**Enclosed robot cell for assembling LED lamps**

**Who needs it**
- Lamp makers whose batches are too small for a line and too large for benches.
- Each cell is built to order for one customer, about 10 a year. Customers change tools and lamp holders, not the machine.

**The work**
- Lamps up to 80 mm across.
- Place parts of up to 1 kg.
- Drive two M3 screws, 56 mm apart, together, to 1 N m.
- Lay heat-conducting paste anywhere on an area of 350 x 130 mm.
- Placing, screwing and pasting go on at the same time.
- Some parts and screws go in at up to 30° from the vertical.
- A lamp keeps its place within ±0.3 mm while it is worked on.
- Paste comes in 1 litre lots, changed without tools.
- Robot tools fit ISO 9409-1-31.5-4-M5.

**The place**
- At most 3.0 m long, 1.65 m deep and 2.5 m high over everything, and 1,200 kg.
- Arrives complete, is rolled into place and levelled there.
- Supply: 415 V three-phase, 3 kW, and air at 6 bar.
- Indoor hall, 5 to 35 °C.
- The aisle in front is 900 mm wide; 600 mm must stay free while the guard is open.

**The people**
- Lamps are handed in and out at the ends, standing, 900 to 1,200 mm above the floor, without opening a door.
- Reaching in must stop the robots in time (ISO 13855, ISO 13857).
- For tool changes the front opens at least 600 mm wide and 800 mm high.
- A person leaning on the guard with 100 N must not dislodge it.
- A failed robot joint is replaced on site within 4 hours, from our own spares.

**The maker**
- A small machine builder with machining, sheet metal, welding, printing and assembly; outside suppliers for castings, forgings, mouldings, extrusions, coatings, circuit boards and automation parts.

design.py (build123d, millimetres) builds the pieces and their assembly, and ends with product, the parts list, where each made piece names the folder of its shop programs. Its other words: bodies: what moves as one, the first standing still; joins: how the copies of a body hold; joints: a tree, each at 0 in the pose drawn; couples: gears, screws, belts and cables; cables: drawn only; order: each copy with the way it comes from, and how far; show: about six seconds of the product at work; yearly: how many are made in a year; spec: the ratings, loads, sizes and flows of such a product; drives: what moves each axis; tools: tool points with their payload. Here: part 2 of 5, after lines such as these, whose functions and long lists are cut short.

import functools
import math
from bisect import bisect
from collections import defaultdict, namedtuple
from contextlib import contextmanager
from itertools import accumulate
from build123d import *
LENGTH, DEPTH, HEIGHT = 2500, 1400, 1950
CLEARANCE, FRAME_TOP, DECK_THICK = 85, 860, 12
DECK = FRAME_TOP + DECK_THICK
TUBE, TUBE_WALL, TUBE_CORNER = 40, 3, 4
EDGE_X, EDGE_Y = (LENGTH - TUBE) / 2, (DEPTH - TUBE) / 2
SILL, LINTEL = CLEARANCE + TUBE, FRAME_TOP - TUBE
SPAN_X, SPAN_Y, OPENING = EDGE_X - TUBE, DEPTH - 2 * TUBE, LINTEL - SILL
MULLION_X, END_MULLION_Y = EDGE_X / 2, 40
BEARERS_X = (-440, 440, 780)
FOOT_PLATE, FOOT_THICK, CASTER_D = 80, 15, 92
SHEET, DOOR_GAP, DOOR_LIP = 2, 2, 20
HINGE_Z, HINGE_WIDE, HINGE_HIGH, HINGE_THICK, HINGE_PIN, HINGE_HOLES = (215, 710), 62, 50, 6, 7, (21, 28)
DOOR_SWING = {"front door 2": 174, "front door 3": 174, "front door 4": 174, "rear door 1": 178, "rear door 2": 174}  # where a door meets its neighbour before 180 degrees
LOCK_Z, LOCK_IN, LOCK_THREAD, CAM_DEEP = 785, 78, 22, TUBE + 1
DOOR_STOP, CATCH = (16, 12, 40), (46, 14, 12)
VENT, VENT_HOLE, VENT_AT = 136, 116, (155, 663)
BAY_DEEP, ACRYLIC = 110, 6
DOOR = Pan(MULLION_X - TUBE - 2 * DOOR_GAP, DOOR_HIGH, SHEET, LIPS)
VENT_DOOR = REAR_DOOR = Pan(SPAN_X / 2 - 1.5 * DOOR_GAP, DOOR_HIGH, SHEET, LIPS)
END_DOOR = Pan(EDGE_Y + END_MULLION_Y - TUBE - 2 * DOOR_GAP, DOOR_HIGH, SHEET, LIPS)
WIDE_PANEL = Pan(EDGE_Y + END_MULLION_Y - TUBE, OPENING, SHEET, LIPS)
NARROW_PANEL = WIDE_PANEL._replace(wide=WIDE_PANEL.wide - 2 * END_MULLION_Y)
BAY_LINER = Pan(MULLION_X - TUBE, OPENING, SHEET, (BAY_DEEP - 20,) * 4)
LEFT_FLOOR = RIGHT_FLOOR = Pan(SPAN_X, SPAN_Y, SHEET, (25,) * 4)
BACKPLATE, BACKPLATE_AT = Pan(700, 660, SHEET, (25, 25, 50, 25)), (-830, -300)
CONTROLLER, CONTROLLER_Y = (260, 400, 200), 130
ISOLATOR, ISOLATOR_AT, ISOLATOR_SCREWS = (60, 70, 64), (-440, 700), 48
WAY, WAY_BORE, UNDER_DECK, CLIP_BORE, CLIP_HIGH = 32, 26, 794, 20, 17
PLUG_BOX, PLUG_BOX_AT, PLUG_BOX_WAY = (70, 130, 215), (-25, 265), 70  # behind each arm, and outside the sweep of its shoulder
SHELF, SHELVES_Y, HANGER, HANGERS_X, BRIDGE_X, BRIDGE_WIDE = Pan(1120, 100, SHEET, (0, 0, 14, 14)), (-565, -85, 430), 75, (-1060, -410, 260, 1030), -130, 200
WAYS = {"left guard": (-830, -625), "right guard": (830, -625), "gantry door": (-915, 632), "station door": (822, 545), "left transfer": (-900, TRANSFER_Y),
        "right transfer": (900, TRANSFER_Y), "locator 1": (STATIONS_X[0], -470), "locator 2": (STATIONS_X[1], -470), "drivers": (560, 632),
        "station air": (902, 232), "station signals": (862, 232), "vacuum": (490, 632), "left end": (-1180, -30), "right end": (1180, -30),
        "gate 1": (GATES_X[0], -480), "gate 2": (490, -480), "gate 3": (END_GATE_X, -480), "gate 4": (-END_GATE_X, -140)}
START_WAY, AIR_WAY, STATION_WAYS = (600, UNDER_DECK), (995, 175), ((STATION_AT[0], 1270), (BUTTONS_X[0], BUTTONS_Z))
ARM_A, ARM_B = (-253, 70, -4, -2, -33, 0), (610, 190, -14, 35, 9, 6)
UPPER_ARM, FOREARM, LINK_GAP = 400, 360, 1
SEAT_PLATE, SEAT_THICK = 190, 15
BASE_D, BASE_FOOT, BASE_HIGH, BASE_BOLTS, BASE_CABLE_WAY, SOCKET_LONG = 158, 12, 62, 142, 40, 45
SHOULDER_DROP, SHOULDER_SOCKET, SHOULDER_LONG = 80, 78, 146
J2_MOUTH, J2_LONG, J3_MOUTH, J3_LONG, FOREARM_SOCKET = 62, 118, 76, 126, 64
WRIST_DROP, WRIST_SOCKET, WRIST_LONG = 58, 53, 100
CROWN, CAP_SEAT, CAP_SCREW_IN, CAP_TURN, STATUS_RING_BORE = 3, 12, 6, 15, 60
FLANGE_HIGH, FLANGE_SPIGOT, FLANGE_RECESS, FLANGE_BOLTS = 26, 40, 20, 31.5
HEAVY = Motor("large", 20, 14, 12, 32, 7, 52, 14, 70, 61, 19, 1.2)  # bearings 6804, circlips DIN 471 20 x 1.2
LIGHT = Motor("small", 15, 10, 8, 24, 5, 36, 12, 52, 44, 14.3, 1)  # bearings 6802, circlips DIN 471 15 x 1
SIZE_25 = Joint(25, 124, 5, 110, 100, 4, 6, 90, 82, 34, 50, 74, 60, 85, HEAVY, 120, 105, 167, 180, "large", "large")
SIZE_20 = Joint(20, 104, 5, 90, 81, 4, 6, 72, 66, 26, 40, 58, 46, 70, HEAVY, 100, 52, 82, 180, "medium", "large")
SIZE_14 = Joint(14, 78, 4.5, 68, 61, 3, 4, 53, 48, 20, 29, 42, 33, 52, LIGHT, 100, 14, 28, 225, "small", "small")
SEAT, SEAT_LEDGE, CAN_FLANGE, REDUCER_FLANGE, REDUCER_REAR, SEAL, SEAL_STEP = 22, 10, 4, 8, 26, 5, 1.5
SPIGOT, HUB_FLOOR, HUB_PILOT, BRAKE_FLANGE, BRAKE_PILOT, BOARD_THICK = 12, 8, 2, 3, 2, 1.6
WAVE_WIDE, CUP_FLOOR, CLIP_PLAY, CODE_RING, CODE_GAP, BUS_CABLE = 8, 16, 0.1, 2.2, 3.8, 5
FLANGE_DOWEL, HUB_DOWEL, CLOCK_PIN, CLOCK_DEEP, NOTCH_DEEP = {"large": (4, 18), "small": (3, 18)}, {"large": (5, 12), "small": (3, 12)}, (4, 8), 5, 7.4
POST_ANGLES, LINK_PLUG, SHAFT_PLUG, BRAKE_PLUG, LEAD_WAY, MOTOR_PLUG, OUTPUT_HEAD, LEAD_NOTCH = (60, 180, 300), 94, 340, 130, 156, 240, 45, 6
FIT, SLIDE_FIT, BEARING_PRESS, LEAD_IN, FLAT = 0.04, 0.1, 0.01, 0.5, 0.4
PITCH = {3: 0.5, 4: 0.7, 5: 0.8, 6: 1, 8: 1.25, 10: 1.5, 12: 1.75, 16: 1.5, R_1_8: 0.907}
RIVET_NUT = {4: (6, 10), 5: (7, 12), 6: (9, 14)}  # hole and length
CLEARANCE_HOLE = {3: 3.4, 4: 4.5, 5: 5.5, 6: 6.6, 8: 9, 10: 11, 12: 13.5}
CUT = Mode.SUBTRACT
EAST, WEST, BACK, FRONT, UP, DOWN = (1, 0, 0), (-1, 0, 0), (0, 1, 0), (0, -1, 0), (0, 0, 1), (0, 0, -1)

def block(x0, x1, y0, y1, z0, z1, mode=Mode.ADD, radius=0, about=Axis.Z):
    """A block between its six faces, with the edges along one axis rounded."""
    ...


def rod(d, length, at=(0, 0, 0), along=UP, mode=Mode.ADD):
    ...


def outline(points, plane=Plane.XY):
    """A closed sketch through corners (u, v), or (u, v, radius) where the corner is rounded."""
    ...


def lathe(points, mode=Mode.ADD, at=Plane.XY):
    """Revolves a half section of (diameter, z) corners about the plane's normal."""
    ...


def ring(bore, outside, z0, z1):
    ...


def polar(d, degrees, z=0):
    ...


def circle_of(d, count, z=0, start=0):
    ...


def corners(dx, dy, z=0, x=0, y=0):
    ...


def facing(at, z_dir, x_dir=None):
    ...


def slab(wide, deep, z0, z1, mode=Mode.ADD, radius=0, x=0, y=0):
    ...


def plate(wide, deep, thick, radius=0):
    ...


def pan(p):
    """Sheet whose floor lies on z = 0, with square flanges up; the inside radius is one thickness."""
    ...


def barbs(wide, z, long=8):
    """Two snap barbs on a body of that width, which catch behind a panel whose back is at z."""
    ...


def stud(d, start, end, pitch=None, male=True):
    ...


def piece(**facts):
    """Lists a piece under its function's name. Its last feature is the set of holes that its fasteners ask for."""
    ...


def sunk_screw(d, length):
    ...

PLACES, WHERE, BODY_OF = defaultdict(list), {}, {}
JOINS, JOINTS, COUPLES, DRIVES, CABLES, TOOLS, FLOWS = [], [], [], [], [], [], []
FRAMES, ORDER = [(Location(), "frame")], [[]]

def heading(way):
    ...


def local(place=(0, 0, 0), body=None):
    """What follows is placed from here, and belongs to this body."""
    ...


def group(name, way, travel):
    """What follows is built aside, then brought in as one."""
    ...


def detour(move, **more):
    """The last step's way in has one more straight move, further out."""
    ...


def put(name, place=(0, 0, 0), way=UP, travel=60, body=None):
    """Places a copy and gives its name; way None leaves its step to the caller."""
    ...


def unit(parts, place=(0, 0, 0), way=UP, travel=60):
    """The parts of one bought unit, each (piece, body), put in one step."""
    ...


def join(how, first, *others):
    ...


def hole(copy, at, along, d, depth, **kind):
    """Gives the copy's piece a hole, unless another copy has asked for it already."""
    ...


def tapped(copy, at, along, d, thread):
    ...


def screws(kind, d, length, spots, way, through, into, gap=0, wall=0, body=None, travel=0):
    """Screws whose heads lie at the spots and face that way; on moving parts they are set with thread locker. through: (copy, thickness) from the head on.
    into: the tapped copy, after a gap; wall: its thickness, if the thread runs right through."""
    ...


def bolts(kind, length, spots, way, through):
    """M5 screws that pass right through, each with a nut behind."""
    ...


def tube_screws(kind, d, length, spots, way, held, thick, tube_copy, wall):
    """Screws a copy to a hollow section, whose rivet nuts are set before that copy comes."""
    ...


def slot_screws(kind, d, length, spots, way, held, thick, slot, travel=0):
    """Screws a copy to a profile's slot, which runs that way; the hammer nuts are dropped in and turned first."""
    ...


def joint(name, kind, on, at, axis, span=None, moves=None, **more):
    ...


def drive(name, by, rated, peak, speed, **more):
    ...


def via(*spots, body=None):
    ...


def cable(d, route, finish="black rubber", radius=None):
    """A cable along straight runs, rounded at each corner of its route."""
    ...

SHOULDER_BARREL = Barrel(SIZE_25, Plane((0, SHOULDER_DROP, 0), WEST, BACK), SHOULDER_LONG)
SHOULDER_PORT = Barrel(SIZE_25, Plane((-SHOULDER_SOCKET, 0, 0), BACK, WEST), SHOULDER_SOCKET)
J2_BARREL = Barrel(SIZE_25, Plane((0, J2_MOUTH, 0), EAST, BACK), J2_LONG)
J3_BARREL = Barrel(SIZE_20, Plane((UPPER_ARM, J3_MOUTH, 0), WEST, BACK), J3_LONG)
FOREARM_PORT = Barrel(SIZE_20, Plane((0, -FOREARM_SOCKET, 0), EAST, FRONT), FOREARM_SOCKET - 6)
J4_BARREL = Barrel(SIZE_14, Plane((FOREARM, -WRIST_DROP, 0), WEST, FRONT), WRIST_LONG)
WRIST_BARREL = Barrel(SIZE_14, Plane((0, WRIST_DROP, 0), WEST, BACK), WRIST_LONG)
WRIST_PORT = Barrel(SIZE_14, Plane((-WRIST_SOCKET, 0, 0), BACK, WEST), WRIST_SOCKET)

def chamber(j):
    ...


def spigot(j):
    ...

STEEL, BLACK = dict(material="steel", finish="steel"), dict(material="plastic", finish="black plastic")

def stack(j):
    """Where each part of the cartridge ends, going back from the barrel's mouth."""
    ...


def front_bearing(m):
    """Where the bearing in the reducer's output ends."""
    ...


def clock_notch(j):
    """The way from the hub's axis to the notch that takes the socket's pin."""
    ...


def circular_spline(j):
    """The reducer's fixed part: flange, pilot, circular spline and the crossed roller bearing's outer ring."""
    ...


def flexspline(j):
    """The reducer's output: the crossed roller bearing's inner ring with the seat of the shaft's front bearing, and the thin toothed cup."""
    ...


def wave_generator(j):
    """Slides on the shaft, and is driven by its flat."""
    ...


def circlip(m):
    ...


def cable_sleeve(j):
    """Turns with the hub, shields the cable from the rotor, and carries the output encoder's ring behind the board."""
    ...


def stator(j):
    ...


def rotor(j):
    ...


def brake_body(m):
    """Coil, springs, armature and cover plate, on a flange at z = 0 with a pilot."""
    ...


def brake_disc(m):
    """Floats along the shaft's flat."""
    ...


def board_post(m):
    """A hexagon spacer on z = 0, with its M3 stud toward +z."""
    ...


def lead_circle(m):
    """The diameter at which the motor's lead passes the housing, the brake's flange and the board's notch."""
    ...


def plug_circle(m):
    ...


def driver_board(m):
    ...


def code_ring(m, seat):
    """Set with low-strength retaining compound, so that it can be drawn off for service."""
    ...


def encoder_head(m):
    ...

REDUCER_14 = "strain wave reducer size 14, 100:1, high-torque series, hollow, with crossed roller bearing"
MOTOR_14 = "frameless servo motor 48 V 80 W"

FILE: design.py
@piece(bought=REDUCER_14, grams=170, **STEEL)
def make_reducer_14():
    return circular_spline(SIZE_14)


@piece(bought=REDUCER_14, grams=110, **STEEL)
def make_flexspline_14():
    return flexspline(SIZE_14)


@piece(bought=REDUCER_14, grams=35, **STEEL)
def make_wave_generator_14():
    return wave_generator(SIZE_14)


@piece(bought=MOTOR_14, grams=140, material="steel", finish="copper")
def make_stator_14():
    return stator(SIZE_14)


@piece(bought=MOTOR_14, grams=50, **STEEL)
def make_rotor_14():
    return rotor(SIZE_14)


@piece(bought="slim output lip seal, sold with the size 14 gear", material="rubber NBR", finish="black rubber")
def make_lip_seal_14():
    return ring(SIZE_14.seal, SIZE_14.reducer + SEAL_STEP, -SEAL, 0)


@piece(bought="drawn aluminium tube 8x6, cut to length, ends rounded", material="aluminium", finish="aluminium")
def make_cable_sleeve_14():
    return cable_sleeve(SIZE_14)


@piece(bought="BEARING 6804")
def make_bearing_outer_large():
    return ring(23.9, HEAVY.bearing, 0, HEAVY.wide)


@piece(bought="BEARING 6804")
def make_bearing_inner_large():
    return ring(HEAVY.shaft, 23.8, 0, HEAVY.wide)


@piece(bought="spring-applied brake 48 V 1.5 N m", grams=170, material="steel", finish="blackened steel")
def make_brake_large():
    return brake_body(HEAVY)


@piece(bought="spring-applied brake 48 V 1.5 N m", grams=30, **STEEL)
def make_brake_disc_large():
    return brake_disc(HEAVY)


@piece(bought="spring-applied brake 48 V 0.8 N m", grams=170, material="steel", finish="blackened steel")
def make_brake_medium():
    return brake_body(HEAVY)


@piece(bought="spring-applied brake 48 V 0.8 N m", grams=30, **STEEL)
def make_brake_disc_medium():
    return brake_disc(HEAVY)


@piece(bought="circlip DIN 471 20x1.2", flexible=True, material="spring steel", finish="blackened steel")
def make_circlip_large():
    return circlip(HEAVY)


@piece(bought="magnetic encoder ring 32, 17 bit, bore 19", grams=12, **STEEL)
def make_encoder_ring_large():
    return code_ring(HEAVY, HEAVY.shaft - 1)


@piece(bought="magnetic encoder ring 32, 17 bit, bore 12", grams=15, **STEEL)
def make_output_ring_large():
    return code_ring(HEAVY, HEAVY.sleeve)


@piece(bought="absolute encoder read head for ring 32", grams=0.2, **BLACK)
def make_encoder_head_large():
    return encoder_head(HEAVY)


@piece(bought="hexagon spacer M3x18, male and female", material="brass", finish="brass",
       threads=[{"male": True, "d": 3, "pitch": 0.5, "from": [0, 0, 0], "to": [0, 0, BRAKE_FLANGE + 5]}])
def make_board_post_large():
    return board_post(HEAVY)


@piece(material="FR4", finish="green plastic")
def make_driver_board_large():
    return driver_board(HEAVY)


@piece(bought="BEARING 6802")
def make_bearing_outer_small():
    return ring(18, LIGHT.bearing, 0, LIGHT.wide)


@piece(bought="BEARING 6802")
def make_bearing_inner_small():
    return ring(LIGHT.shaft, 17.9, 0, LIGHT.wide)


@piece(bought="spring-applied brake 48 V 0.3 N m", grams=70, material="steel", finish="blackened steel")
def make_brake_small():
    return brake_body(LIGHT)


@piece(bought="spring-applied brake 48 V 0.3 N m", grams=12, **STEEL)
def make_brake_disc_small():
    return brake_disc(LIGHT)


@piece(bought="circlip DIN 471 15x1", flexible=True, material="spring steel", finish="blackened steel")
def make_circlip_small():
    return circlip(LIGHT)


@piece(bought="magnetic encoder ring 27, 17 bit, bore 14", grams=6, **STEEL)
def make_encoder_ring_small():
    return code_ring(LIGHT, LIGHT.shaft - 1)


@piece(bought="magnetic encoder ring 27, 17 bit, bore 8", grams=9, **STEEL)
def make_output_ring_small():
    return code_ring(LIGHT, LIGHT.sleeve)


@piece(bought="absolute encoder read head for ring 27", grams=0.2, **BLACK)
def make_encoder_head_small():
    return encoder_head(LIGHT)


@piece(bought="hexagon spacer M3x16, male and female", material="brass", finish="brass",
       threads=[{"male": True, "d": 3, "pitch": 0.5, "from": [0, 0, 0], "to": [0, 0, BRAKE_FLANGE + 5]}])
def make_board_post_small():
    return board_post(LIGHT)


@piece(material="FR4", finish="green plastic")
def make_driver_board_small():
    return driver_board(LIGHT)


@piece(bought="countersunk thread-forming screw for plastics 3x12", threads=stud(3, (0, 0, -2), (0, 0, -12), -1.1), **STEEL)
def make_lug_screw():
    return sunk_screw(3, 12)


@piece(bought="conduit clip 20 with stud M4", grams=9, threads=stud(4, (0, 0, 0), (0, 0, -5)), **BLACK)
def make_conduit_clip():
    with BuildPart() as part:
        lathe([(0, -5), (4, -5), (4, 0), (9, 0), (9, 6), (0, 6)])
        rod(CLIP_BORE + 5, 12, (-6, 0, CLIP_HIGH), EAST)
        rod(CLIP_BORE, 12, (-6, 0, CLIP_HIGH), EAST, CUT)
    return part.part


@piece(bought="ISO2338 6x20")
def make_base_dowel():
    return ring(0, 6, 0, 20)


def dowel(d, long):
    with BuildPart() as part:
        lathe([(0, 0), (0.9 * d, 0), (d, 0.15 * d), (d, long - 0.15 * d), (0.9 * d, long), (0, long)])
    return part.part


@piece(bought="ISO2338 4x18")
def make_flange_dowel_large():
    return dowel(*FLANGE_DOWEL["large"])


@piece(bought="ISO2338 3x18")
def make_flange_dowel_small():
    return dowel(*FLANGE_DOWEL["small"])


@piece(bought="ISO2338 5x12")
def make_hub_dowel_large():
    return dowel(*HUB_DOWEL["large"])


@piece(bought="ISO2338 3x12")
def make_hub_dowel_small():
    return dowel(*HUB_DOWEL["small"])


@piece(bought="ISO2338 4x8")
def make_clock_pin():
    return dowel(*CLOCK_PIN)


@piece(bought="keyed bulkhead connector 48 V 20 A with CAN pair, with its two plugs", grams=70, material="zinc", finish="nickel")
def make_base_socket():
    with BuildPart() as part:
        slab(62, 44, 0, 3, radius=8)
        lathe([(0, -SOCKET_LONG), (14, -SOCKET_LONG), (26, 8 - SOCKET_LONG), (26, 14), (14, 20), (0, 20)])
    return part.part


# ---------------------------------------------------------------- arm: assembly
def clock_pin(socket, mouth, j):
    """Presses the pin for the hub's notch into a socket; mouth: its place, with z into it."""
    with local(mouth):
        out, (d, long) = clock_notch(j), CLOCK_PIN
        at = out * (j.barrel / 2) + Vector(0, 0, SPIGOT - CLOCK_DEEP)
        hole(socket, at, -out, d, (j.barrel - spigot(j)) / 2 + 1.5, ream=True)
        join("press", socket, put("Clock pin", facing(at - out * 0.1, -out), out, long + 2))


def radial_screws(socket, j, hub):
    """Holds a hub, in whose frame this is, in the socket of the next link."""
    for k in range(j.count):
        out = polar(2, (k + 0.5) * 360 / j.count)
        screws("Sunk", 4, 12, [out * (j.barrel / 2 - 0.3) + Vector(0, 0, LINK_GAP + SPIGOT / 2)], out, [(socket, (j.barrel - spigot(j)) / 2 - 0.3)], hub, travel=30)


def cartridge(name, housing, barrel, output):
    """Builds one joint, and dowels and screws it into its casting."""
    j, fixed, spin = barrel.joint, BODY_OF[housing], f"{name} rotor"
    z, m, n = stack(j), j.rear, j.size
    bearing = lambda on: [(f"Bearing outer {m.name}", on), (f"Bearing inner {m.name}", spin)]
    with local(barrel.mouth.location):
        with group(f"{name} cartridge", UP, 130):
            can = put(f"Motor housing {n}")
            outer, inner = unit(bearing(fixed), (0, 0, z.bearing), DOWN, 20)
            coil = put(f"Stator {n}")
            with group(f"{name} shaft", UP, 100):
                shaft = put(f"Rotor shaft {n}", body=spin)
                magnets = put(f"Rotor {n}", way=DOWN, travel=70, body=spin)
            join("snap", put(f"Circlip {m.name}", (0, 0, z.bearing - m.clip), DOWN, 30, spin), shaft)
            gear, flex, wave = unit([(f"Reducer {n}", fixed), (f"Flexspline {n}", output), (f"Wave generator {n}", spin)], travel=30)
            join("snap", put(f"Circlip {m.name}", (0, 0, WAVE_WIDE - REDUCER_REAR), UP, 20, spin), shaft)
            # The front bearing is pressed on while the shaft's bare tail stands on the anvil; its outer ring floats.
            _, front = unit(bearing(output), (0, 0, front_bearing(m)), travel=20)
            brake, _ = unit([(f"Brake {j.brake}", fixed), (f"Brake disc {j.brake}", spin)], (0, 0, z.back), DOWN, 30)
            code = put(f"Encoder ring {m.name}", (0, 0, z.encoder), DOWN, 20, spin)
            posts = [put(f"Board post {m.name}", Location(polar(m.posts, a, z.back - BRAKE_FLANGE), (0, 0, a + 30)), DOWN, 12) for a in POST_ANGLES]
            with group(f"{name} board", DOWN, 20):
                board = put(f"Driver board {m.name}", (0, 0, z.board - BOARD_THICK))
                heads = put(f"Encoder head {m.name}", (0, 0, z.board)), put(f"Encoder head {m.name}", facing((0, 0, z.board - BOARD_THICK), DOWN, polar(2, OUTPUT_HEAD + 90)), DOWN)
            for a, post in zip(POST_ANGLES, posts):
                hole(brake, polar(m.posts, a, z.back - BRAKE_FLANGE), UP, CLEARANCE_HOLE[3], BRAKE_FLANGE)
                tapped(can, polar(m.posts, a, z.back), UP, 3, 6)
                screws("Cap", 3, 6, [polar(m.posts, a, z.board - BOARD_THICK)], DOWN, [(board, BOARD_THICK)], post)
            hole(can, polar(lead_circle(m), LEAD_WAY, z.back), UP, 4.5, z.wall - z.back + 1)
            hole(brake, polar(lead_circle(m), LEAD_WAY, z.back), DOWN, 4.5, BRAKE_FLANGE)
        (d, long), face = FLANGE_DOWEL[j.dowel], CAN_FLANGE + REDUCER_FLANGE - SEAT
        # The dowel clocks the reducer to the casting, and passes the motor housing with clearance.
        for copy, top, deep in ((gear, face, REDUCER_FLANGE + 1), (housing, -SEAT, long - CAN_FLANGE - REDUCER_FLANGE + 1)):
            hole(copy, polar(j.bolts, 0, top), DOWN, d, deep, ream=True)
        hole(can, polar(j.bolts, 0, CAN_FLANGE - SEAT), DOWN, CLEARANCE_HOLE[d], CAN_FLANGE)
        join("press", housing, put(f"Flange dowel {j.dowel}", polar(j.bolts, 0, face - long), travel=30))
        screws("Cap", j.thread, 20 if j.thread == 4 else 18, circle_of(j.bolts, j.count, face, 180 / j.count), UP, [(gear, REDUCER_FLANGE), (can, CAN_FLANGE)], housing)
        seal = put(f"Lip seal {n}", travel=10)
        join("press", can, outer)
        join("glue", can, coil)
        join("press", shaft, inner, front)
        join("glue", shaft, magnets, code)
        join("solder", board, *heads)
        join("press", housing, seal)
        joint(spin, "hinge", fixed, (0, 0, z.wall), UP)
        # All four sockets stand on the board's back, under the cap. The motor's three-core lead and the brake's pair come through the notch in its rim.
        back, plugs, rim = z.board - BOARD_THICK, plug_circle(m), m.board + BUS_CABLE + 2
        to_plug = lambda angle, high: (polar(plugs, angle, back - high), polar(plugs, angle, back - 8))
        cable(4, via(polar(lead_circle(m), LEAD_WAY, z.stator), polar(lead_circle(m), LEAD_WAY, back - 21), *to_plug(MOTOR_PLUG, 21)), "red plastic")
        cable(1.5, via(polar(m.board - 4, LEAD_WAY, z.back - BRAKE_FLANGE), polar(m.board - 4, LEAD_WAY, back - 15), *to_plug(BRAKE_PLUG, 15)), "blue plastic")
        loop = m.board / 2 - 3.5
        to_link = via(*to_plug(LINK_PLUG, loop)[::-1], polar(rim, 20, back - loop), polar(rim, 20, z.back - 2))
        to_shaft = via(*to_plug(SHAFT_PLUG, loop)[::-1], (0, 0, back - loop))
        return Cartridge(name, barrel, housing, FRAMES[-1][0], flex, wave, coil, magnets, to_link, to_shaft)


Cartridge = namedtuple("Cartridge", "name barrel housing place flex wave coil magnets to_link to_shaft")


def fit_hub(c, turned):
    """Dowels and screws the hub on the reducer's output, clocked to the socket that it will enter."""
    j, output = c.barrel.joint, BODY_OF[c.flex]
    with local(c.barrel.mouth.location * Rot(0, 0, turned), output):
        PLACES[f"Flexspline {j.size}"][int(c.flex.rpartition("-")[2]) - 1] = WHERE[c.flex] = FRAMES[-1][0]
        (pin, long), at = HUB_DOWEL[j.dowel], polar(j.output_bolts, 180 / j.count, -SEAL)
        join("press", c.flex, put(f"Hub dowel {j.dowel}", at - Vector(0, 0, long / 2), travel=20))
        hub = put(f"Output hub {j.size}", travel=20)
        hole(c.flex, at, DOWN, pin, long / 2 + 1, ream=True)
        hole(hub, at + Vector(0, 0, HUB_FLOOR), DOWN, pin + FIT / 2, HUB_FLOOR + 1, ream=True)
        screws("Cap", 4 if j is SIZE_14 else 5, 16, circle_of(j.output_bolts, j.count, HUB_FLOOR - SEAL), UP, [(hub, HUB_FLOOR)], c.flex)
        sleeve = put(f"Cable sleeve {j.size}", travel=120)
        join("glue", hub, sleeve)
        join("glue", put(f"Output ring {j.rear.name}", (0, 0, stack(j).output), DOWN, 60), sleeve)
    return hub


def fit_cap(c, name):
    """Shuts a barrel once its cables are plugged in."""
    j = c.barrel.joint
    with local(c.place * facing((0, 0, -c.barrel.long), DOWN, polar(2, CAP_TURN)), BODY_OF[c.housing]):
        lid = put(name, travel=20)
        if name == "Status ring":
            join("glue", lid, put("Ring cover", travel=10))
        outside = j.barrel + (1 if c.housing.startswith(("Shoulder", "Wrist")) else 0)
        for out in (BACK, FRONT):
            head_at, lug = (Vector(out) * (d / 2) + Vector(0, 0, -CAP_SCREW_IN) for d in (outside - 0.6, chamber(j) + 0.8))
            hole(c.housing, head_at, -Vector(out), CLEARANCE_HOLE[3], j.wall + 1, sink=2.24 * 3)
            hole(lid, lug, -Vector(out), 2.4, 8)
            put("Lug screw", facing(head_at, out), out, 14)


def turn_of(mouth, port):
    """The angle about a barrel's axis from its own x to the x of the socket that faces it."""
    x = (mouth.inverse() * port * Location(Vector(EAST))).position - (mouth.inverse() * port).position
    return math.degrees(math.atan2(x.Y, x.X))


def axis(c, on, span, sense):
    """Lists a joint of the arm with its reducer and drive; sense -1 where the joint's axis points against the barrel's mouth."""
    j = c.barrel.joint
    joint(c.name, "hinge", on, c.barrel.mouth.origin, c.barrel.mouth.z_dir * sense, span)
    COUPLES.append({"follows": f"{c.name} rotor", "drive": c.name, "ratio": -j.ratio, "between": [c.wave, c.flex], "unit": True})
    drive(c.name, (c.coil, c.magnets), j.rated, j.peak, j.speed, brake=True)


def clip(casting, at, out, along):
    put("Conduit clip", facing(at, out, along), out, 8)
    tapped(casting, at, -Vector(out), 4, 6.5)


def arm(letter, pose, deck):
    """One arm on its seat. Gives the frames of its links, and the tool flange's copy."""
    x, y, yaw, lean, rise, roll = pose
    J1, J2, J3, J4, J5, J6 = (f"{letter} J{k}" for k in range(1, 7))
    foot = Location((x, y, DECK + SEAT_THICK))
    swing = foot * Rot(0, 0, yaw)
    shoulder = swing * facing((0, 0, BASE_HIGH + LINK_GAP + SHOULDER_DROP), BACK, EAST)
    aside = SHOULDER_SOCKET + LINK_GAP + J2_MOUTH
    upper = swing * Pos(-aside, 0, BASE_HIGH + LINK_GAP + SHOULDER_DROP) * Rot(lean, 0, 0) * facing((0, 0, 0), BACK, UP)
    fore = upper * Pos(UPPER_ARM, J3_MOUTH + LINK_GAP + FOREARM_SOCKET, 0) * Rot(0, 90 - rise - lean, 0)
    reach = WRIST_DROP + LINK_GAP + WRIST_SOCKET
    wrist_1 = fore * Pos(FOREARM, -reach, 0) * Rot(0, rise, 0) * Rot(0, 0, -90)
    wrist_2 = wrist_1 * Pos(0, reach, 0) * facing((0, 0, 0), WEST, BACK)
    flange = wrist_2 * WRIST_BARREL.mouth.location * Pos(0, 0, LINK_GAP) * Rot(0, 0, 180 + yaw - roll)
    bend = 90 - rise - lean

    with local((x, y, DECK)):
        seat = put("Arm seat")
        hole(deck, (0, 0, 0), DOWN, BASE_CABLE_WAY, DECK_THICK)
        screws("Cap", 10, 25, corners(SEAT_PLATE - 30, SEAT_PLATE - 30, SEAT_THICK), UP, [(seat, SEAT_THICK)], deck, wall=DECK_THICK)
    with local(foot):
        dowels = [put("Base dowel", spot - Vector(0, 0, 12), travel=20) for spot in circle_of(BASE_BOLTS, 2, start=45)]
        screws("Button", 4, 12, circle_of(52, 2, 3), UP, [(put("Base socket"), 3)], seat)
        with group(f"{letter} base", UP, 40):
            base = put("Arm base")
            clock_pin(base, facing((0, 0, BASE_HIGH), DOWN, EAST), SIZE_25)
        for spot in circle_of(BASE_BOLTS, 2, start=45):
            hole(seat, spot, DOWN, 6, SEAT_THICK + 1, ream=True)
            hole(base, spot + Vector(0, 0, BASE_FOOT), DOWN, 6.1, BASE_FOOT + 1)
        join("press", seat, *dowels)
        screws("Cap", 8, 25, circle_of(BASE_BOLTS, 4, BASE_FOOT), UP, [(base, BASE_FOOT)], seat, wall=SEAT_THICK)

    def mate(c, hub, socket):
        with local(WHERE[hub]):
            radial_screws(socket, c.barrel.joint, hub)

    def clock(frame, c, port):
        return fit_hub(c, turn_of(frame * c.barrel.mouth.location, port))

    def casting(name, port):
        copy = put(name)
        clock_pin(copy, port.mouth.location * Rot(180, 0, 0), port.joint)
        return copy

    with group(f"{letter} shoulder", UP, 40), local(shoulder, J1):
        shoulder_copy = casting("Shoulder", SHOULDER_PORT)
        c1 = cartridge(J1, shoulder_copy, SHOULDER_BARREL, "frame")
        hub_1 = clock(shoulder, c1, foot)
        axis(c1, "frame", (-160 - yaw, 160 - yaw), -1)
        out_of_shoulder = via((20 - SHOULDER_SOCKET, 0, 0), (-SHOULDER_SOCKET, 0, 0))
    mate(c1, hub_1, base)
    with local(upper, J2), group(f"{letter} upper arm", FRONT, 40):
        upper_copy = put("Upper arm")
        c2 = cartridge(J2, upper_copy, J2_BARREL, J1)
        hub_2 = clock(upper, c2, shoulder * SHOULDER_PORT.mouth.location)
        c3 = cartridge(J3, upper_copy, J3_BARREL, J3)
        hub_3 = clock(upper, c3, fore * FOREARM_PORT.mouth.location)
        axis(c2, J1, (-120 - lean, 120 - lean), 1)
        axis(c3, J2, (-150 - bend, 150 - bend), 1)
        clip(upper_copy, (UPPER_ARM + SIZE_20.barrel / 2, 0, 0), EAST, UP)
        up_the_link = via((90, -12, 0), (UPPER_ARM - 90, 12, 0))
    mate(c2, hub_2, shoulder_copy)
    with local(fore, J3), group(f"{letter} forearm", BACK, 40):
        fore_copy = casting("Forearm", FOREARM_PORT)
        c4 = cartridge(J4, fore_copy, J4_BARREL, J4)
        hub_4 = clock(fore, c4, wrist_1 * WRIST_PORT.mouth.location)
        axis(c4, J3, (-160 - rise, 160 - rise), 1)
        clip(fore_copy, (FOREARM, 0, SIZE_14.barrel / 2), UP, EAST)
        elbow_turn = via((0, 0, 0))
    mate(c3, hub_3, fore_copy)
    with local(wrist_1, J4), group(f"{letter} wrist 1", EAST, 40):
        wrist_1_copy = casting("Wrist housing", WRIST_PORT)
        c5 = cartridge(J5, wrist_1_copy, WRIST_BARREL, J5)
        hub_5 = clock(wrist_1, c5, wrist_2 * WRIST_PORT.mouth.location)
        axis(c5, J4, (-120, 120), 1)
        into_wrist_1 = via((4 - WRIST_SOCKET, 0, 0))
    mate(c4, hub_4, wrist_1_copy)
    with local(wrist_2, J5), group(f"{letter} wrist 2", EAST, 40):
        wrist_2_copy = casting("Wrist housing", WRIST_PORT)
        c6 = cartridge(J6, wrist_2_copy, WRIST_BARREL, J6)
        hub_6 = clock(wrist_2, c6, flange)
        axis(c6, J5, (-360, 360), 1)
        into_wrist_2 = via((4 - WRIST_SOCKET, 0, 0))
    mate(c5, hub_5, wrist_2_copy)
    with local(flange, J6), group(f"{letter} flange", UP, 20):
        flange_copy = put("Tool flange")
        clock_pin(flange_copy, Location(), SIZE_14)
    mate(c6, hub_6, flange_copy)

    # Hybrid cables, 48 V and CAN, run from board to board. Each is laid in its link before the cartridge goes in, and comes round the board's rim to its socket.
    # The end that passes a hollow shaft has its crimped contacts pushed into their plug afterwards. Under the caps the jackets are
    # stripped back, so that the cores can bend and twist; the bare cores and the bus terminator in the last board's spare socket are left out
    cable(BUS_CABLE, via((x, y, SILL + CONTROLLER[2]), (x, y, DECK + SEAT_THICK - SOCKET_LONG)), "grey rubber")
    for route in (via((x, y, DECK + SEAT_THICK + 20)) + c1.to_shaft[::-1], c1.to_link + out_of_shoulder + c2.to_shaft[::-1], c2.to_link + up_the_link + c3.to_link[::-1],
                  c3.to_shaft + elbow_turn + c4.to_link[::-1], c4.to_shaft + into_wrist_1 + c5.to_link[::-1], c5.to_shaft + into_wrist_2 + c6.to_link[::-1]):
        cable(BUS_CABLE, route, "grey rubber")
    for c, name in zip((c1, c2, c3, c4, c5, c6), ("Shoulder cap", "Upper arm cap", "Elbow cap", "Status ring", "Wrist cap", "Wrist cap")):
        fit_cap(c, name)
    return Arm(letter, pose, upper, fore, flange * Pos(0, 0, FLANGE_HIGH) * Rot(180, 0, 0), flange_copy)


Arm = namedtuple("Arm", "letter pose upper fore face flange")


# ---------------------------------------------------------------- cabinet: frame and panels
GREY = "#8c9c9a paint"
FRAME_STEEL, PANEL_STEEL = dict(material="mild steel S235", finish=GREY), dict(material="steel DC01", finish=GREY)
CLEAR, CHROME = dict(material="acrylic", finish="clear"), dict(material="zinc", finish="chrome")
PALE = dict(material="plastic", finish="#d9d9d0 plastic")


def tube(long, wide=TUBE, deep=TUBE, wall=TUBE_WALL, corner=TUBE_CORNER):
    with BuildPart() as part:
        slab(wide, deep, 0, long, radius=corner)
        slab(wide - 2 * wall, deep - 2 * wall, 0, long, CUT, max(corner - wall, 0))
    return part.part


@piece(**FRAME_STEEL)
def make_leg():
    return tube(FRAME_TOP - CLEARANCE)


@piece(**FRAME_STEEL)
def make_bottom_tube():
    return tube(SPAN_X)


@piece(**FRAME_STEEL)
def make_top_tube():
    return tube(SPAN_X)


@piece(**FRAME_STEEL)
def make_cross_tube():
    return tube(SPAN_Y)


@piece(**FRAME_STEEL)
def make_end_tube():
    return tube(SPAN_Y)


@piece(**FRAME_STEEL)
def make_deck_bearer():
    return tube(SPAN_Y)


@piece(**FRAME_STEEL)
def make_mullion():
    return tube(OPENING)


@piece(**FRAME_STEEL)
def make_end_mullion():
    return tube(OPENING)


@piece(**FRAME_STEEL)
def make_foot_plate():
    return plate(FOOT_PLATE, FOOT_PLATE, FOOT_THICK, TUBE_CORNER)


@piece(bought="levelling caster 500 kg, M12 stem", grams=620, material="aluminium", finish="#1d2122 paint", threads=stud(12, (0, 0, 0), (0, 0, FOOT_THICK - 1)))
def make_caster():
    high = CLEARANCE - FOOT_THICK
    with BuildPart() as part:
        lathe([(0, FOOT_THICK - 1), (12, FOOT_THICK - 1), (12, 0), (70, 0), (70, -8), (CASTER_D, -42, 8), (CASTER_D - 10, -54), (0, -54)])
        rod(48, 16, (-14, 0, -high))
        rod(50, 24, (20, -12, 25 - high), BACK)
    return part.part


@piece(material="mild steel S235", finish="#3a403f paint")
def make_deck():
    return plate(LENGTH, DEPTH, DECK_THICK, TUBE_CORNER)


@piece(**PANEL_STEEL)
def make_left_floor():
    return pan(LEFT_FLOOR)


@piece(**PANEL_STEEL)
def make_right_floor():
    return pan(RIGHT_FLOOR)


@piece(**PANEL_STEEL)
def make_wide_panel():
    return pan(WIDE_PANEL)


@piece(**PANEL_STEEL)
def make_left_narrow_panel():
    return pan(NARROW_PANEL)


@piece(**PANEL_STEEL)
def make_right_narrow_panel():
    return pan(NARROW_PANEL)


def bush(bore, outside, thick):
    """A snap bush for a cable way, whose rim lies on a panel at z = 0."""
    with BuildPart() as part:
        lathe([(bore + 2, -2), (outside + 6, -2), (outside + 6, 0), (outside, 0), (outside, thick + 5), (bore, thick + 5), (bore, -1)])
        barbs(outside, thick + 0.05, 4)
    return part.part


@piece(bought="snap bush with brush seal, for a hole of 32 in plate of 12", **BLACK)
def make_deck_bush():
    return bush(WAY_BORE, WAY - 0.3, DECK_THICK)


@piece(bought="snap bush for a hole of 22 in sheet of 2", **BLACK)
def make_cable_bush():
    return bush(17, 22, SHEET)


@piece(bought="snap bush for a hole of 22 in a wall of 3", **BLACK)
def make_wall_bush():
    return bush(17, 21.7, TUBE_WALL)


def fit_wall_bush(wall, at, inward):
    hole(wall, at, inward, 22, TUBE_WALL)
    join("snap", put("Wall bush", facing(at, inward), -Vector(inward), 12), wall)


@piece(material="galvanised steel DX51D", finish="zinc steel")
def make_cable_shelf():
    with BuildPart() as part:
        add(pan(SHELF))
        with BuildSketch():
            with GridLocations(200, 56, 6, 2):
                Circle(4)  # for cable ties
        extrude(amount=SHELF.thick, mode=CUT)
    return part.part


@piece(material="galvanised steel DX51D", finish="zinc steel")
def make_cable_bridge():
    with BuildPart() as part:
        with BuildSketch():
            RectangleRounded(BRIDGE_WIDE, SHELVES_Y[2] - SHELVES_Y[0] + SHELF.high - 10, 5)
            with GridLocations(56, 200, 4, 4):
                Circle(4, mode=CUT)  # for cable ties
        extrude(amount=SHELF.thick)
    return part.part


@piece(bought="hexagon spacer M6x75, male and female", threads=stud(6, (0, 0, 0), (0, 0, 10)), **STEEL)
def make_hanger():
    with BuildPart() as part:
        with BuildSketch():
            RegularPolygon(5, 6, major_radius=False)
        extrude(amount=-HANGER)
        rod(6, 10)
    return part.part


@piece(**PANEL_STEEL)
def make_bay_liner():
    return pan(BAY_LINER)


# ---------------------------------------------------------------- cabinet: doors
@piece(**PANEL_STEEL)
def make_door():
    return pan(DOOR)


@piece(**PANEL_STEEL)
def make_end_door():
    return pan(END_DOOR)


@piece(**PANEL_STEEL)
def make_rear_door():
    return pan(REAR_DOOR)


@piece(**PANEL_STEEL)
def make_vent_door():
    with BuildPart() as part:
        add(pan(VENT_DOOR))
        slab(VENT_HOLE, VENT_HOLE, 0, SHEET, CUT, 2, VENT_AT[0] - (VENT_DOOR.wide + DOOR_GAP) / 2, SILL + OPENING / 2 - VENT_AT[1])
    return part.part


@piece(**CLEAR)
def make_bay_door():
    return plate(DOOR.wide, DOOR.high, ACRYLIC, 2)


@piece(bought="filter fan 24 V 5 W, for a cut-out of 116", grams=380, **PALE)
def make_filter_fan():
    with BuildPart() as part:
        slab(VENT, VENT, -10, 0, radius=4)
        for k in range(-4, 5):
            slab(VENT - 22, 5, -10, -6, CUT, y=12 * k)
        slab(VENT_HOLE - 0.4, VENT_HOLE - 0.4, 0, 45, radius=4)
        rod(104, 25, (0, 0, 20), mode=CUT)
        rod(40, 24, (0, 0, 20))
        barbs(VENT_HOLE - 0.4, SHEET + 0.05, 20)
    return part.part


HINGE, LOCK = "black zinc hinge 50 x 62", "quarter-turn cam lock M22 with key-locked wing knob"


def leaf(side):
    block(*sorted((side * HINGE_PIN, side * HINGE_WIDE / 2)), -HINGE_HIGH / 2, HINGE_HIGH / 2, -HINGE_THICK, 0, radius=2)


@piece(bought=HINGE, grams=50, material="zinc", finish="black paint")
def make_hinge_leaf():
    with BuildPart() as part:
        leaf(-1)
        for y in (-HINGE_HIGH / 2, 12.2):
            rod(13, 12.8, (0, y, -HINGE_PIN), BACK)
            block(-10, 0, y, y + 12.8, -HINGE_THICK, -1)
        rod(5, 26, (0, -13, -HINGE_PIN), BACK)
    return part.part


@piece(bought=HINGE, grams=45, material="zinc", finish="black paint")
def make_hinge_flap():
    with BuildPart() as part:
        leaf(1)
        rod(13, 24, (0, -12, -HINGE_PIN), BACK)
        block(0, 10, -12, 12, -HINGE_THICK, -1)
        rod(5.1, 24, (0, -12, -HINGE_PIN), BACK, CUT)
    return part.part


@piece(bought=LOCK, grams=60, threads=stud(LOCK_THREAD, (0, 0, 0), (0, 0, 18), 1.5), **CHROME)
def make_lock_body():
    with BuildPart() as part:
        lathe([(10.1, -6), (30, -6), (36, -2), (36, 0), (LOCK_THREAD, 0), (LOCK_THREAD, 18), (10.1, 18)])
    return part.part


@piece(bought=LOCK, grams=55, material="zinc", finish="#2a2e2f paint")
def make_lock_knob():
    with BuildPart() as part:
        lathe([(0, -12), (24, -12), (26, -6.1), (10, -6.1), (10, 18.1), (14, 18.1), (14, CAM_DEEP), (0, CAM_DEEP)])
        block(-15, 15, -3.5, 3.5, -28, -11, radius=3, about=Axis.Y)
    return part.part


@piece(bought="lock nut M22x1.5", threads=stud(LOCK_THREAD, (0, 0, 0), (0, 0, 5), 1.5, False), **STEEL)
def make_lock_nut():
    with BuildPart() as part:
        with BuildSketch():
            RegularPolygon(13.5, 6, major_radius=False)
            Circle(LOCK_THREAD / 2, mode=CUT)
        extrude(amount=5)
    return part.part


@piece(bought="lock cam 50 with captive screw M6", threads=stud(6, (0, 0, 0), (0, 0, -8)), **STEEL)
def make_lock_cam():
    with BuildPart() as part:
        block(-10, 50, -9, 9, 0, 3, radius=5)
        rod(6, 8, along=DOWN)
        rod(10, 4, (0, 0, 3))
    return part.part


@piece(bought="ISO4032 M5")
def make_nut_m5():
    with BuildPart() as part:
        with BuildSketch():
            RegularPolygon(4, 6, major_radius=False)
            Circle(2.5, mode=CUT)
        extrude(amount=4.7)
    return part.part


def rivet_nut(d):
    return ring(d, RIVET_NUT[d][0] + 0.02, -RIVET_NUT[d][1], 0)


@piece(bought="rivet nut M4, flush", threads=stud(4, (0, 0, 0), (0, 0, -RIVET_NUT[4][1]), male=False), material="stainless steel", finish="stainless steel")
def make_rivet_nut_m4():
    return rivet_nut(4)


@piece(bought="rivet nut M5, flush", threads=stud(5, (0, 0, 0), (0, 0, -RIVET_NUT[5][1]), male=False), **STEEL)
def make_rivet_nut_m5():
    return rivet_nut(5)

@piece(bought="rivet nut M6, flush", threads=stud(6, (0, 0, 0), (0, 0, -RIVET_NUT[6][1]), male=False), **STEEL)
def make_rivet_nut_m6():
    return rivet_nut(6)


@piece(**FRAME_STEEL)
def make_door_stop():
    return plate(*DOOR_STOP)


@piece(bought="magnetic door catch 40 N, self-adhesive", grams=18, **PALE)
def make_magnetic_catch():
    return plate(*CATCH, 1)


@piece(bought="steel plate for a magnetic catch, self-adhesive", **STEEL)
def make_catch_plate():
    return plate(CATCH[0] - 6, CATCH[1] - 4, 1, 1)


# A sheet door: its leaf, the post that it hangs on, the way to its free edge, the way in, and the top tube over it.
Doorway = namedtuple("Doorway", "leaf pan post across inward lintel")
DOORWAYS = {**{f"front door {k + 1}": Doorway("Door", DOOR, (x, -EDGE_Y), EAST, BACK, (-EDGE_X * (x < 0), -EDGE_Y)) for k, x in enumerate((-EDGE_X, -MULLION_X, 0, MULLION_X))},
            "rear door 1": Doorway("Door", DOOR, (MULLION_X, EDGE_Y), WEST, FRONT, (0, EDGE_Y)),
            "rear door 2": Doorway("Vent door", VENT_DOOR, (0, EDGE_Y), WEST, FRONT, (-EDGE_X, EDGE_Y)),
            "rear door 3": Doorway("Rear door", REAR_DOOR, (-EDGE_X, EDGE_Y), EAST, FRONT, (-EDGE_X, EDGE_Y)),
            "end door": Doorway("End door", END_DOOR, (EDGE_X, -EDGE_Y), BACK, WEST, EDGE_X)}


def hinge_line(post, across, inward):
    return Vector(*post) + Vector(across) * (TUBE + DOOR_GAP) / 2 - Vector(inward) * TUBE / 2


def hang(name, leaf_name, wide, thick, post, at, across, inward, middle, hinges, lock=None, cam=UP, carries=None):
    """Hangs a door, shut and unlocked. at: its hinge line on the outer face; across: the way to its free edge; post: None on a slotted one.
    carries: a piece on its inner face, how far that is from the free edge, and its height."""
    on_post, on_door = ([(side * HINGE_HOLES[0], y * HINGE_HOLES[1] / 2, -HINGE_THICK) for y in (-1, 1)] for side in (-1, 1))
    with local(facing((*at, middle), inward, across)):
        up, leaves = heading(BACK)[2], {}
        # It swings freely; shut, it lies on its stop, and its cam or magnet keeps it there.
        joint(name, "hinge", "frame", (0, 0, -HINGE_PIN), BACK, (0, DOOR_SWING.get(name, 180)), holds_by="hand")
        with group(name, DOWN, 60), local(body=name):
            door = put(leaf_name, ((wide + DOOR_GAP) / 2, 0, 0))
            if leaf_name == "Vent door":
                join("snap", put("Filter fan", (VENT_AT[0], (VENT_AT[1] - middle) * up, 0), DOWN), door)
            if carries:
                with local((wide + DOOR_GAP / 2 - carries[1], (carries[2] - middle) * up, 0)):
                    fitting = put(carries[0], (0, 0, thick), travel=10)
                    if carries[0] == "Catch plate":
                        join("glue", fitting, door)
                    else:
                        screws("Button", 4, 16, [(0, y, 0) for y in (-12, 12)], DOWN, [(door, thick)], fitting)
            if lock:
                turning, locked = f"{name} lock", Vector((0, up, 0) if cam is UP else EAST)
                with local(facing((wide + DOOR_GAP / 2 - lock[0], (lock[1] - middle) * up, 0), UP, locked.cross(Vector(UP)))):
                    hole(door, (0, 0, 0), UP, LOCK_THREAD + 0.5, thick)
                    body_copy, knob = unit([("Lock body", name), ("Lock knob", turning)], way=DOWN)
                    put("Lock nut", (0, 0, thick), travel=45)
                    put("Lock cam", (0, 0, CAM_DEEP), travel=12, body=turning)
                    tapped(knob, (0, 0, CAM_DEEP), DOWN, 6, 10)
                    joint(turning, "hinge", name, (0, 0, 0), UP, (0, 90), holds_by=[body_copy, knob])
            for z in hinges:
                with local((0, (z - middle) * up, 0)):
                    leaves[z], flap = unit([("Hinge leaf", "frame"), ("Hinge flap", name)], way=DOWN, travel=20)
                    bolts("Sunk", 16 if thick == SHEET else 20, on_door, DOWN, [(flap, HINGE_THICK), (door, thick)])
        for z, fixed in leaves.items():
            with local((0, (z - middle) * up, 0)):
                if post:
                    tube_screws("Sunk", 5, 16, on_post, DOWN, fixed, HINGE_THICK, post, TUBE_WALL)
                else:
                    slot_screws("Sunk", 5, 16, on_post, DOWN, fixed, HINGE_THICK, BACK)


def cabinet():
    """Welds the frame with its floors and fixed panels, and stands it on its casters."""
    legs, bottom, top = {}, {}, {}
    for x in (-EDGE_X, 0, EDGE_X):
        for y in (-EDGE_Y, EDGE_Y):
            inset = FOOT_PLATE / 2 - TUBE / 2
            foot = put("Foot plate", (x - math.copysign(inset, x) * bool(x), y - math.copysign(inset, y), CLEARANCE - FOOT_THICK))
            legs[x, y] = put("Leg", Location((x, y, CLEARANCE), (0, 0, 180 if y > 0 else 90 if x > 0 else 0)))
            join("weld", foot, legs[x, y])
    for level, z, along in ((bottom, CLEARANCE + TUBE / 2, "Bottom tube"), (top, FRAME_TOP - TUBE / 2, "Top tube")):
        for y in (-EDGE_Y, EDGE_Y):
            for x in (-EDGE_X, 0):
                level[x, y] = put(along, facing((x + TUBE / 2, y, z), EAST, UP))
                join("weld", level[x, y], legs[x, y], legs[x + EDGE_X, y])
        for x in (-EDGE_X, 0, EDGE_X):
            level[x] = put("End tube" if level is top and x > 0 else "Cross tube", facing((x, -SPAN_Y / 2, z), BACK, UP))
            join("weld", level[x], legs[x, -EDGE_Y], legs[x, EDGE_Y])
        if level is bottom:
            floors = [put(name, facing((x + EDGE_X / 2, 0, SILL), DOWN, EAST), travel=800) for name, x in (("Left floor", -EDGE_X), ("Right floor", 0))]
            for floor, x in zip(floors, (-EDGE_X, 0)):
                join("weld", floor, bottom[x], bottom[x + EDGE_X], bottom[x, -EDGE_Y], bottom[x, EDGE_Y])
    posts = dict(legs)
    for x, y in ((-MULLION_X, -EDGE_Y), (MULLION_X, -EDGE_Y), (MULLION_X, EDGE_Y)):
        posts[x, y] = put("Mullion", Location((x, y, SILL), (0, 0, 180 if y > 0 else 0)), (0, y, 0))
        join("weld", posts[x, y], bottom[x - MULLION_X if x > 0 else -EDGE_X, y], top[x - MULLION_X if x > 0 else -EDGE_X, y])
    middle, panels = SILL + OPENING / 2, {}
    for x in (-EDGE_X, EDGE_X):
        mullion = put("End mullion", (x, END_MULLION_Y, SILL), (x, 0, 0))
        join("weld", mullion, bottom[x], top[x])
        for name, y in [("Right narrow panel", EDGE_Y)] if x > 0 else [("Left narrow panel", EDGE_Y), ("Wide panel", -EDGE_Y)]:
            panel = put(name, facing((math.copysign(LENGTH / 2, x), (y + END_MULLION_Y) / 2, middle), (-x, 0, 0), BACK), (x, 0, 0))
            join("weld", panel, mullion, legs[x, y])
            panels[x, y] = panel
    liner = put("Bay liner", facing((1.5 * MULLION_X, DEPTH / 2 - BAY_DEEP, middle), BACK, EAST), BACK, 120)
    join("weld", liner, posts[MULLION_X, EDGE_Y], legs[EDGE_X, EDGE_Y])
    bearers = [put("Deck bearer", facing((x, -SPAN_Y / 2, FRAME_TOP - TUBE / 2), BACK, UP)) for x in BEARERS_X]
    for x, bearer in zip(BEARERS_X, bearers):
        join("weld", bearer, *(top[0 if x > 0 else -EDGE_X, y] for y in (-EDGE_Y, EDGE_Y)))
    for way in DOORWAYS.values():
        over_lock = hinge_line(way.post, way.across, way.inward) + Vector(way.across) * (way.pan.wide - LOCK_IN - DOOR_STOP[2] / 2)
        at = over_lock + Vector(way.inward) * (DOOR_LIP + DOOR_STOP[0] / 2) + Vector(0, 0, LINTEL - DOOR_STOP[1] / 2)
        join("weld", put("Door stop", facing(at, way.across, way.inward), DOWN, 20), top[way.lintel])
    for k in range(len(legs)):
        with local(WHERE[f"Foot plate-{k + 1}"]):
            tapped(f"Foot plate-{k + 1}", (0, 0, 0), UP, 12, FOOT_THICK + 3.5)
            put("Caster", Rot(0, 0, 90 if k % 2 else -90), DOWN, 20)
    for s in (-1, 1):
        fit_button("Cable bush", panels[-EDGE_X, s * EDGE_Y], facing((-LENGTH / 2, s * START_WAY[0], START_WAY[1]), EAST))
        fit_wall_bush(top[EDGE_X], (EDGE_X + s * TUBE / 2, 0, FRAME_TOP - TUBE / 2), (-s, 0, 0))
    fit_button("Cable bush", liner, facing((AIR_WAY[0], DEPTH / 2 - BAY_DEEP + SHEET, AIR_WAY[1]), FRONT))
    return Cabinet(posts, top, bearers, floors, liner, panels[-EDGE_X, -EDGE_Y])


Cabinet = namedtuple("Cabinet", "posts top bearers floors liner end_panel")


def lay_deck(frame, backplate):
    """The deck comes with the hangers that steady the backplate's top and carry the cable shelves."""
    low, stays = FRAME_TOP - HANGER, [(BACKPLATE_AT[0] + dx, BACKPLATE_AT[1] - 15) for dx in (-280, 280)]
    with group("deck", UP, 100):
        deck = put("Deck", (0, 0, FRAME_TOP))
        for x, y in stays + [(x, y) for y in SHELVES_Y for x in HANGERS_X]:
            put("Hanger", (x, y, FRAME_TOP), DOWN, 12)
            tapped(deck, (x, y, FRAME_TOP), UP, 6, DECK_THICK + 2 * PITCH[6])
    screws("Button", 6, 12, [(x, y, low - SHEET) for x, y in stays], DOWN, [(backplate, SHEET)], None)
    tapped("Hanger-1", (*stays[0], low), UP, 6, 13)
    for x in (-EDGE_X, 0):
        for y in (-EDGE_Y, EDGE_Y):
            tube_screws("Sunk", 6, 25, [(x + dx, y, DECK) for dx in (150, EDGE_X - 150)], UP, deck, DECK_THICK, frame.top[x, y], TUBE_WALL)
    for x, bearer in zip(BEARERS_X, frame.bearers):
        tube_screws("Sunk", 6, 25, [(x, y, DECK) for y in (-100, 330)], UP, deck, DECK_THICK, bearer, TUBE_WALL)
    for x, y in (*WAYS.values(), *map(dress_way, (ARM_A, ARM_B))):
        hole(deck, (x, y, DECK), DOWN, WAY, DECK_THICK)
        join("snap", put("Deck bush", facing((x, y, DECK), DOWN, EAST), travel=20), deck)
    with local(facing((*EARTH_AT, FRAME_TOP), DOWN, EAST)):
        screws("Button", 5, 12, [(0, 0, 1)], UP, [(put("Earth lug", travel=TUBE + 30), 1)], deck, wall=DECK_THICK, travel=TUBE + 30)
    return deck


def cable_shelves():
    """They go in when all screws under the deck are tight; the rear row passes the middle row's place."""
    low, shelves = FRAME_TOP - HANGER, {}
    for y in SHELVES_Y[::-1]:
        for side in (-1, 1):
            shelves[y, side] = put("Cable shelf", facing((side * (SHELF.wide / 2 + 1), y, low), DOWN, EAST), DOWN, 30)
            if y > SHELVES_Y[1]:
                detour((0, SHELVES_Y[1] - y, 0))
            screws("Button", 6, 12, [(x, y, low - SHELF.thick) for x in HANGERS_X if x * side > 0], DOWN, [(shelves[y, side], SHELF.thick)], None, travel=30)
    bridge = put("Cable bridge", (BRIDGE_X, (SHELVES_Y[0] + SHELVES_Y[2]) / 2, low), FRONT, DEPTH)
    for y in SHELVES_Y:
        bolts("Button", 12, [(BRIDGE_X, y, low + SHELF.thick)], UP, [(bridge, SHELF.thick), (shelves[y, -1], SHELF.thick)])


def dress_way(pose):
    return pose[0] + PLUG_BOX_AT[0], pose[1] + PLUG_BOX_AT[1]


def cabinet_doors(frame):
    middle = SILL + OPENING / 2
    for name, way in DOORWAYS.items():
        at = hinge_line(way.post, way.across, way.inward)
        hang(name, way.leaf, way.pan.wide, SHEET, frame.posts[way.post], (at.X, at.Y), way.across, way.inward, middle, HINGE_Z, (LOCK_IN, LOCK_Z))
    at, catch_z = hinge_line((EDGE_X, EDGE_Y), WEST, FRONT), LINTEL - CATCH[1] / 2
    catch = put("Magnetic catch", facing((at.X - DOOR.wide - DOOR_GAP / 2 + LOCK_IN, at.Y - ACRYLIC - 1, catch_z), FRONT, EAST), DOWN, 20)
    join("glue", catch, frame.top[0, EDGE_Y])
    hang("bay door", "Bay door", DOOR.wide, ACRYLIC, frame.posts[EDGE_X, EDGE_Y], (at.X, at.Y), WEST, FRONT, middle, HINGE_Z, carries=("Catch plate", LOCK_IN, catch_z - 1))


# ---------------------------------------------------------------- cabinet: electrics
DIN_RAIL, DIN_HIGH, DIN_LONG, EAR = 35, 7.5, 640, 14


@piece(material="galvanised steel DX51D", finish="zinc steel")
def make_backplate():
    return pan(BACKPLATE)


@piece(bought="top-hat rail 35 x 7.5, 640 long", material="steel", finish="zinc steel")
def make_mounting_rail():
    with BuildPart() as part:
        half = [(12.5, 1), (12.5, DIN_HIGH), (DIN_RAIL / 2, DIN_HIGH), (DIN_RAIL / 2, DIN_HIGH - 1), (13.5, DIN_HIGH - 1), (13.5, 0)]
        extrude(outline(half + [(-y, z) for y, z in half[::-1]], Plane.YZ), DIN_LONG / 2, both=True)
    return part.part


def rail_unit(wide, high, deep):
    """A case that clips on the 35 mm rail, with a step at each end for its terminals."""
    with BuildPart() as part:
        slab(wide, high, 2, 0.65 * deep)
        slab(wide, 0.55 * high, 2, deep)
        slot = [(DIN_RAIL / 2 + 0.2, 2), (DIN_RAIL / 2 - 0.5, DIN_HIGH - 1.05), (DIN_RAIL / 2 + 0.1, DIN_HIGH - 1.05), (DIN_RAIL / 2 + 0.1, DIN_HIGH)]
        extrude(outline(slot + [(-y, z) for y, z in slot[::-1]], Plane.YZ), wide, both=True, mode=CUT)
    return part.part


def eared_unit(wide, high, deep):
    """A case on z = 0 with a mounting ear at each end of y."""
    with BuildPart() as part:
        slab(wide, high, 0, deep, radius=2)
        slab(min(wide, 40) - 6, high + 2 * EAR, 0, 3)
    return part.part


def mount(name, x, y, high, panel, thick=SHEET):
    """Screws an eared case to a panel whose face is z = 0 here: with nuts on sheet, and into a thread in plate."""
    copy, ears = put(name, (x, y, 0), travel=100), [(x, y + side * (high + EAR) / 2 + side, 3) for side in (-1, 1)]
    if thick == SHEET:
        bolts("Button", 12, ears, UP, [(copy, 3), (panel, thick)])
    else:
        screws("Button", 5, 12, ears, UP, [(copy, 3)], panel, wall=thick)
    return copy


@piece(bought="main switch 3 pole 415 V 25 A for panel mounting, with terminal shrouds", grams=260, **BLACK)
def make_isolator():
    with BuildPart() as part:
        slab(*ISOLATOR[:2], 0, ISOLATOR[2], radius=4)
        slab(6, 6, -14, 0)
    return part.part


@piece(bought="padlockable handle for the main switch, plate 66", grams=60, material="plastic", finish="#b3161c plastic")
def make_isolator_handle():
    with BuildPart() as part:
        slab(66, 66, -6, 0, radius=5)
        rod(54, 12, (0, 0, -6), DOWN)
        slab(12, 52, -34, -18, radius=4)
        rod(8, 12, (-6, 16, -26), EAST, CUT)
        slab(6.1, 6.1, -13, 0, CUT)
    return part.part


@piece(bought="circuit breaker 2 pole 415 V 16 A", grams=220, **PALE)
def make_breaker():
    return rail_unit(36, 85, 72)


@piece(bought="circuit breaker 2 pole 415 V 6 A", grams=220, **PALE)
def make_branch_breaker():
    return rail_unit(36, 85, 72)


@piece(bought="safety contactor 3 pole 25 A, 24 V coil", grams=480, **BLACK)
def make_contactor():
    return rail_unit(45, 85, 95)


@piece(bought="power supply 230 V to 24 V 20 A", grams=1300, material="aluminium", finish="aluminium")
def make_power_supply():
    return rail_unit(85, 125, 115)


@piece(bought="PLC 24 V, 64 inputs, 48 outputs, Ethernet", grams=1100, material="plastic", finish="#4a5560 plastic")
def make_plc():
    return rail_unit(260, 100, 80)


@piece(bought="safety controller 24 V, 12 two-channel inputs, 6 safe outputs, manual reset", grams=450, material="plastic", finish="#e6c619 plastic")
def make_safety_controller():
    return rail_unit(90, 100, 115)


@piece(bought="electronic fuse block 24 V, 4 channels, 2 to 10 A", grams=170, **PALE)
def make_fuse_block():
    return rail_unit(45, 100, 115)


@piece(bought="earth ring terminal M5 with toothed face, for 6 mm2", grams=3, material="copper", finish="steel")
def make_earth_lug():
    with BuildPart() as part:
        rod(11, 1)
        block(0, 10, -2, 2, 0, 1)
        rod(5, 10, (8, 0, 2.6), EAST)
    return part.part


@piece(bought="terminal row 30 x 2.5 mm2, with earth terminals", grams=350, **PALE)
def make_terminal_row():
    return rail_unit(180, 55, 48)


@piece(bought="servo drive 230 V 200 W with safe torque off", grams=850, **BLACK)
def make_servo_drive():
    return eared_unit(45, 150, 135)


@piece(bought="arm controller 230 V, 48 V 15 A bus with electronic fuse and braking resistor, safe zones, protective and emergency stop inputs", grams=11000, material="steel", finish="#c4c8c8 paint")
def make_arm_controller():
    with BuildPart() as part:
        add(eared_unit(*CONTROLLER))
        for k in range(-4, 5):
            block(20 * k - 4, 20 * k + 4, -CONTROLLER[1] / 2, 3 - CONTROLLER[1] / 2, 60, 160, CUT)
    return part.part


@piece(bought="cable gland M25", grams=25, threads=stud(25, (0, 0, 0), (0, 0, -10), 1.5), **BLACK)
def make_supply_gland():
    with BuildPart() as part:
        lathe([(14, -10), (25, -10), (25, 0), (33, 0), (33, 6), (29, 6), (29, 22), (22, 28), (14, 28)])
    return part.part


@piece(bought="gland nut M25x1.5", threads=stud(25, (0, 0, 0), (0, 0, 6), 1.5, False), **BLACK)
def make_gland_nut():
    with BuildPart() as part:
        with BuildSketch():
            RegularPolygon(16, 6, major_radius=False)
            Circle(12.5, mode=CUT)
        extrude(amount=6)
    return part.part


PANEL = facing((*BACKPLATE_AT, SILL + BACKPLATE.high / 2), FRONT, EAST)
POWER_ROW, CONTROL_ROW, DRIVE_ROW, MAINS_IN, AIR_IN = -200, 10, 200, (-1100, -440), (1090, 500)
ON_RAILS = {POWER_ROW: [("Branch breaker", -240), ("Branch breaker", -200), ("Breaker", -160), ("Contactor", -90), ("Contactor", -40), ("Branch breaker", 30), ("Terminal row", 170)],
            CONTROL_ROW: [("Power supply", -250), ("Plc", -50), ("Safety controller", 135), ("Fuse block", 220)]}
DRIVES_X, EARTH_AT = (-200, -130, -60), (-560, -470)


def electrics(frame):
    with group("backplate", UP, 750), local(PANEL):
        backplate = put("Backplate")
        with local((0, 0, SHEET)):
            for y, row in ON_RAILS.items():
                rail = put("Mounting rail", (0, y, 0))
                bolts("Button", 12, [(x, y, 1) for x in (10 - DIN_LONG / 2, DIN_LONG / 2 - 10)], UP, [(rail, 1), (backplate, SHEET)])
                for name, x in row:
                    join("snap", put(name, (x, y, 0), travel=20), rail)
            for x in DRIVES_X:
                mount("Servo drive", x, DRIVE_ROW, 150, backplate)
            bolts("Button", 12, [(200, -120, 1)], UP, [(put("Earth lug", (200, -120, 0), travel=10), 1), (backplate, SHEET)])
    x, y = BACKPLATE_AT
    bolts("Button", 12, [(x + dx, y - 36, SILL + SHEET) for dx in (-320, 60, 320)], UP, [(backplate, SHEET), (frame.floors[0], SHEET)])
    with local((0, 0, SILL)):
        bolts("Button", 12, [(*EARTH_AT, 1)], UP, [(put("Earth lug", (*EARTH_AT, 0), travel=10), 1), (frame.floors[0], SHEET)])
        for pose, floor in zip((ARM_A, ARM_B), frame.floors):
            mount("Arm controller", pose[0], CONTROLLER_Y, CONTROLLER[1], floor)
        for at, floor in zip((MAINS_IN, AIR_IN), frame.floors):
            hole(floor, (*at, 0), DOWN, 25.5, SHEET)
            put("Supply gland", (*at, 0), travel=15)
            put("Gland nut", (*at, -SHEET - 6), DOWN, 12)
    with local(facing((-LENGTH / 2, *ISOLATOR_AT), EAST, BACK)):
        hole(frame.end_panel, (0, 0, 0), UP, 12, SHEET)
        switch, handle = put("Isolator", (0, 0, SHEET)), put("Isolator handle", way=DOWN, travel=20)
        screws("Button", 4, 16, corners(ISOLATOR_SCREWS, ISOLATOR_SCREWS, -6), DOWN, [(handle, 6), (frame.end_panel, SHEET)], switch)
    return backplate


# ---------------------------------------------------------------- cabinet: air bay
AIR_PANEL = facing((0, DEPTH / 2 - BAY_DEEP + SHEET, 0), BACK, WEST)
MANIFOLD_AT, AIR_UNIT_AT, JUNCTION_AT, EJECTORS_AT, SWITCH_AT, REGULATOR_AT = (732, 570), (935, 304), (1120, 240), ((1128, 565), (1076, 565)), (993, 600), (929, 612)
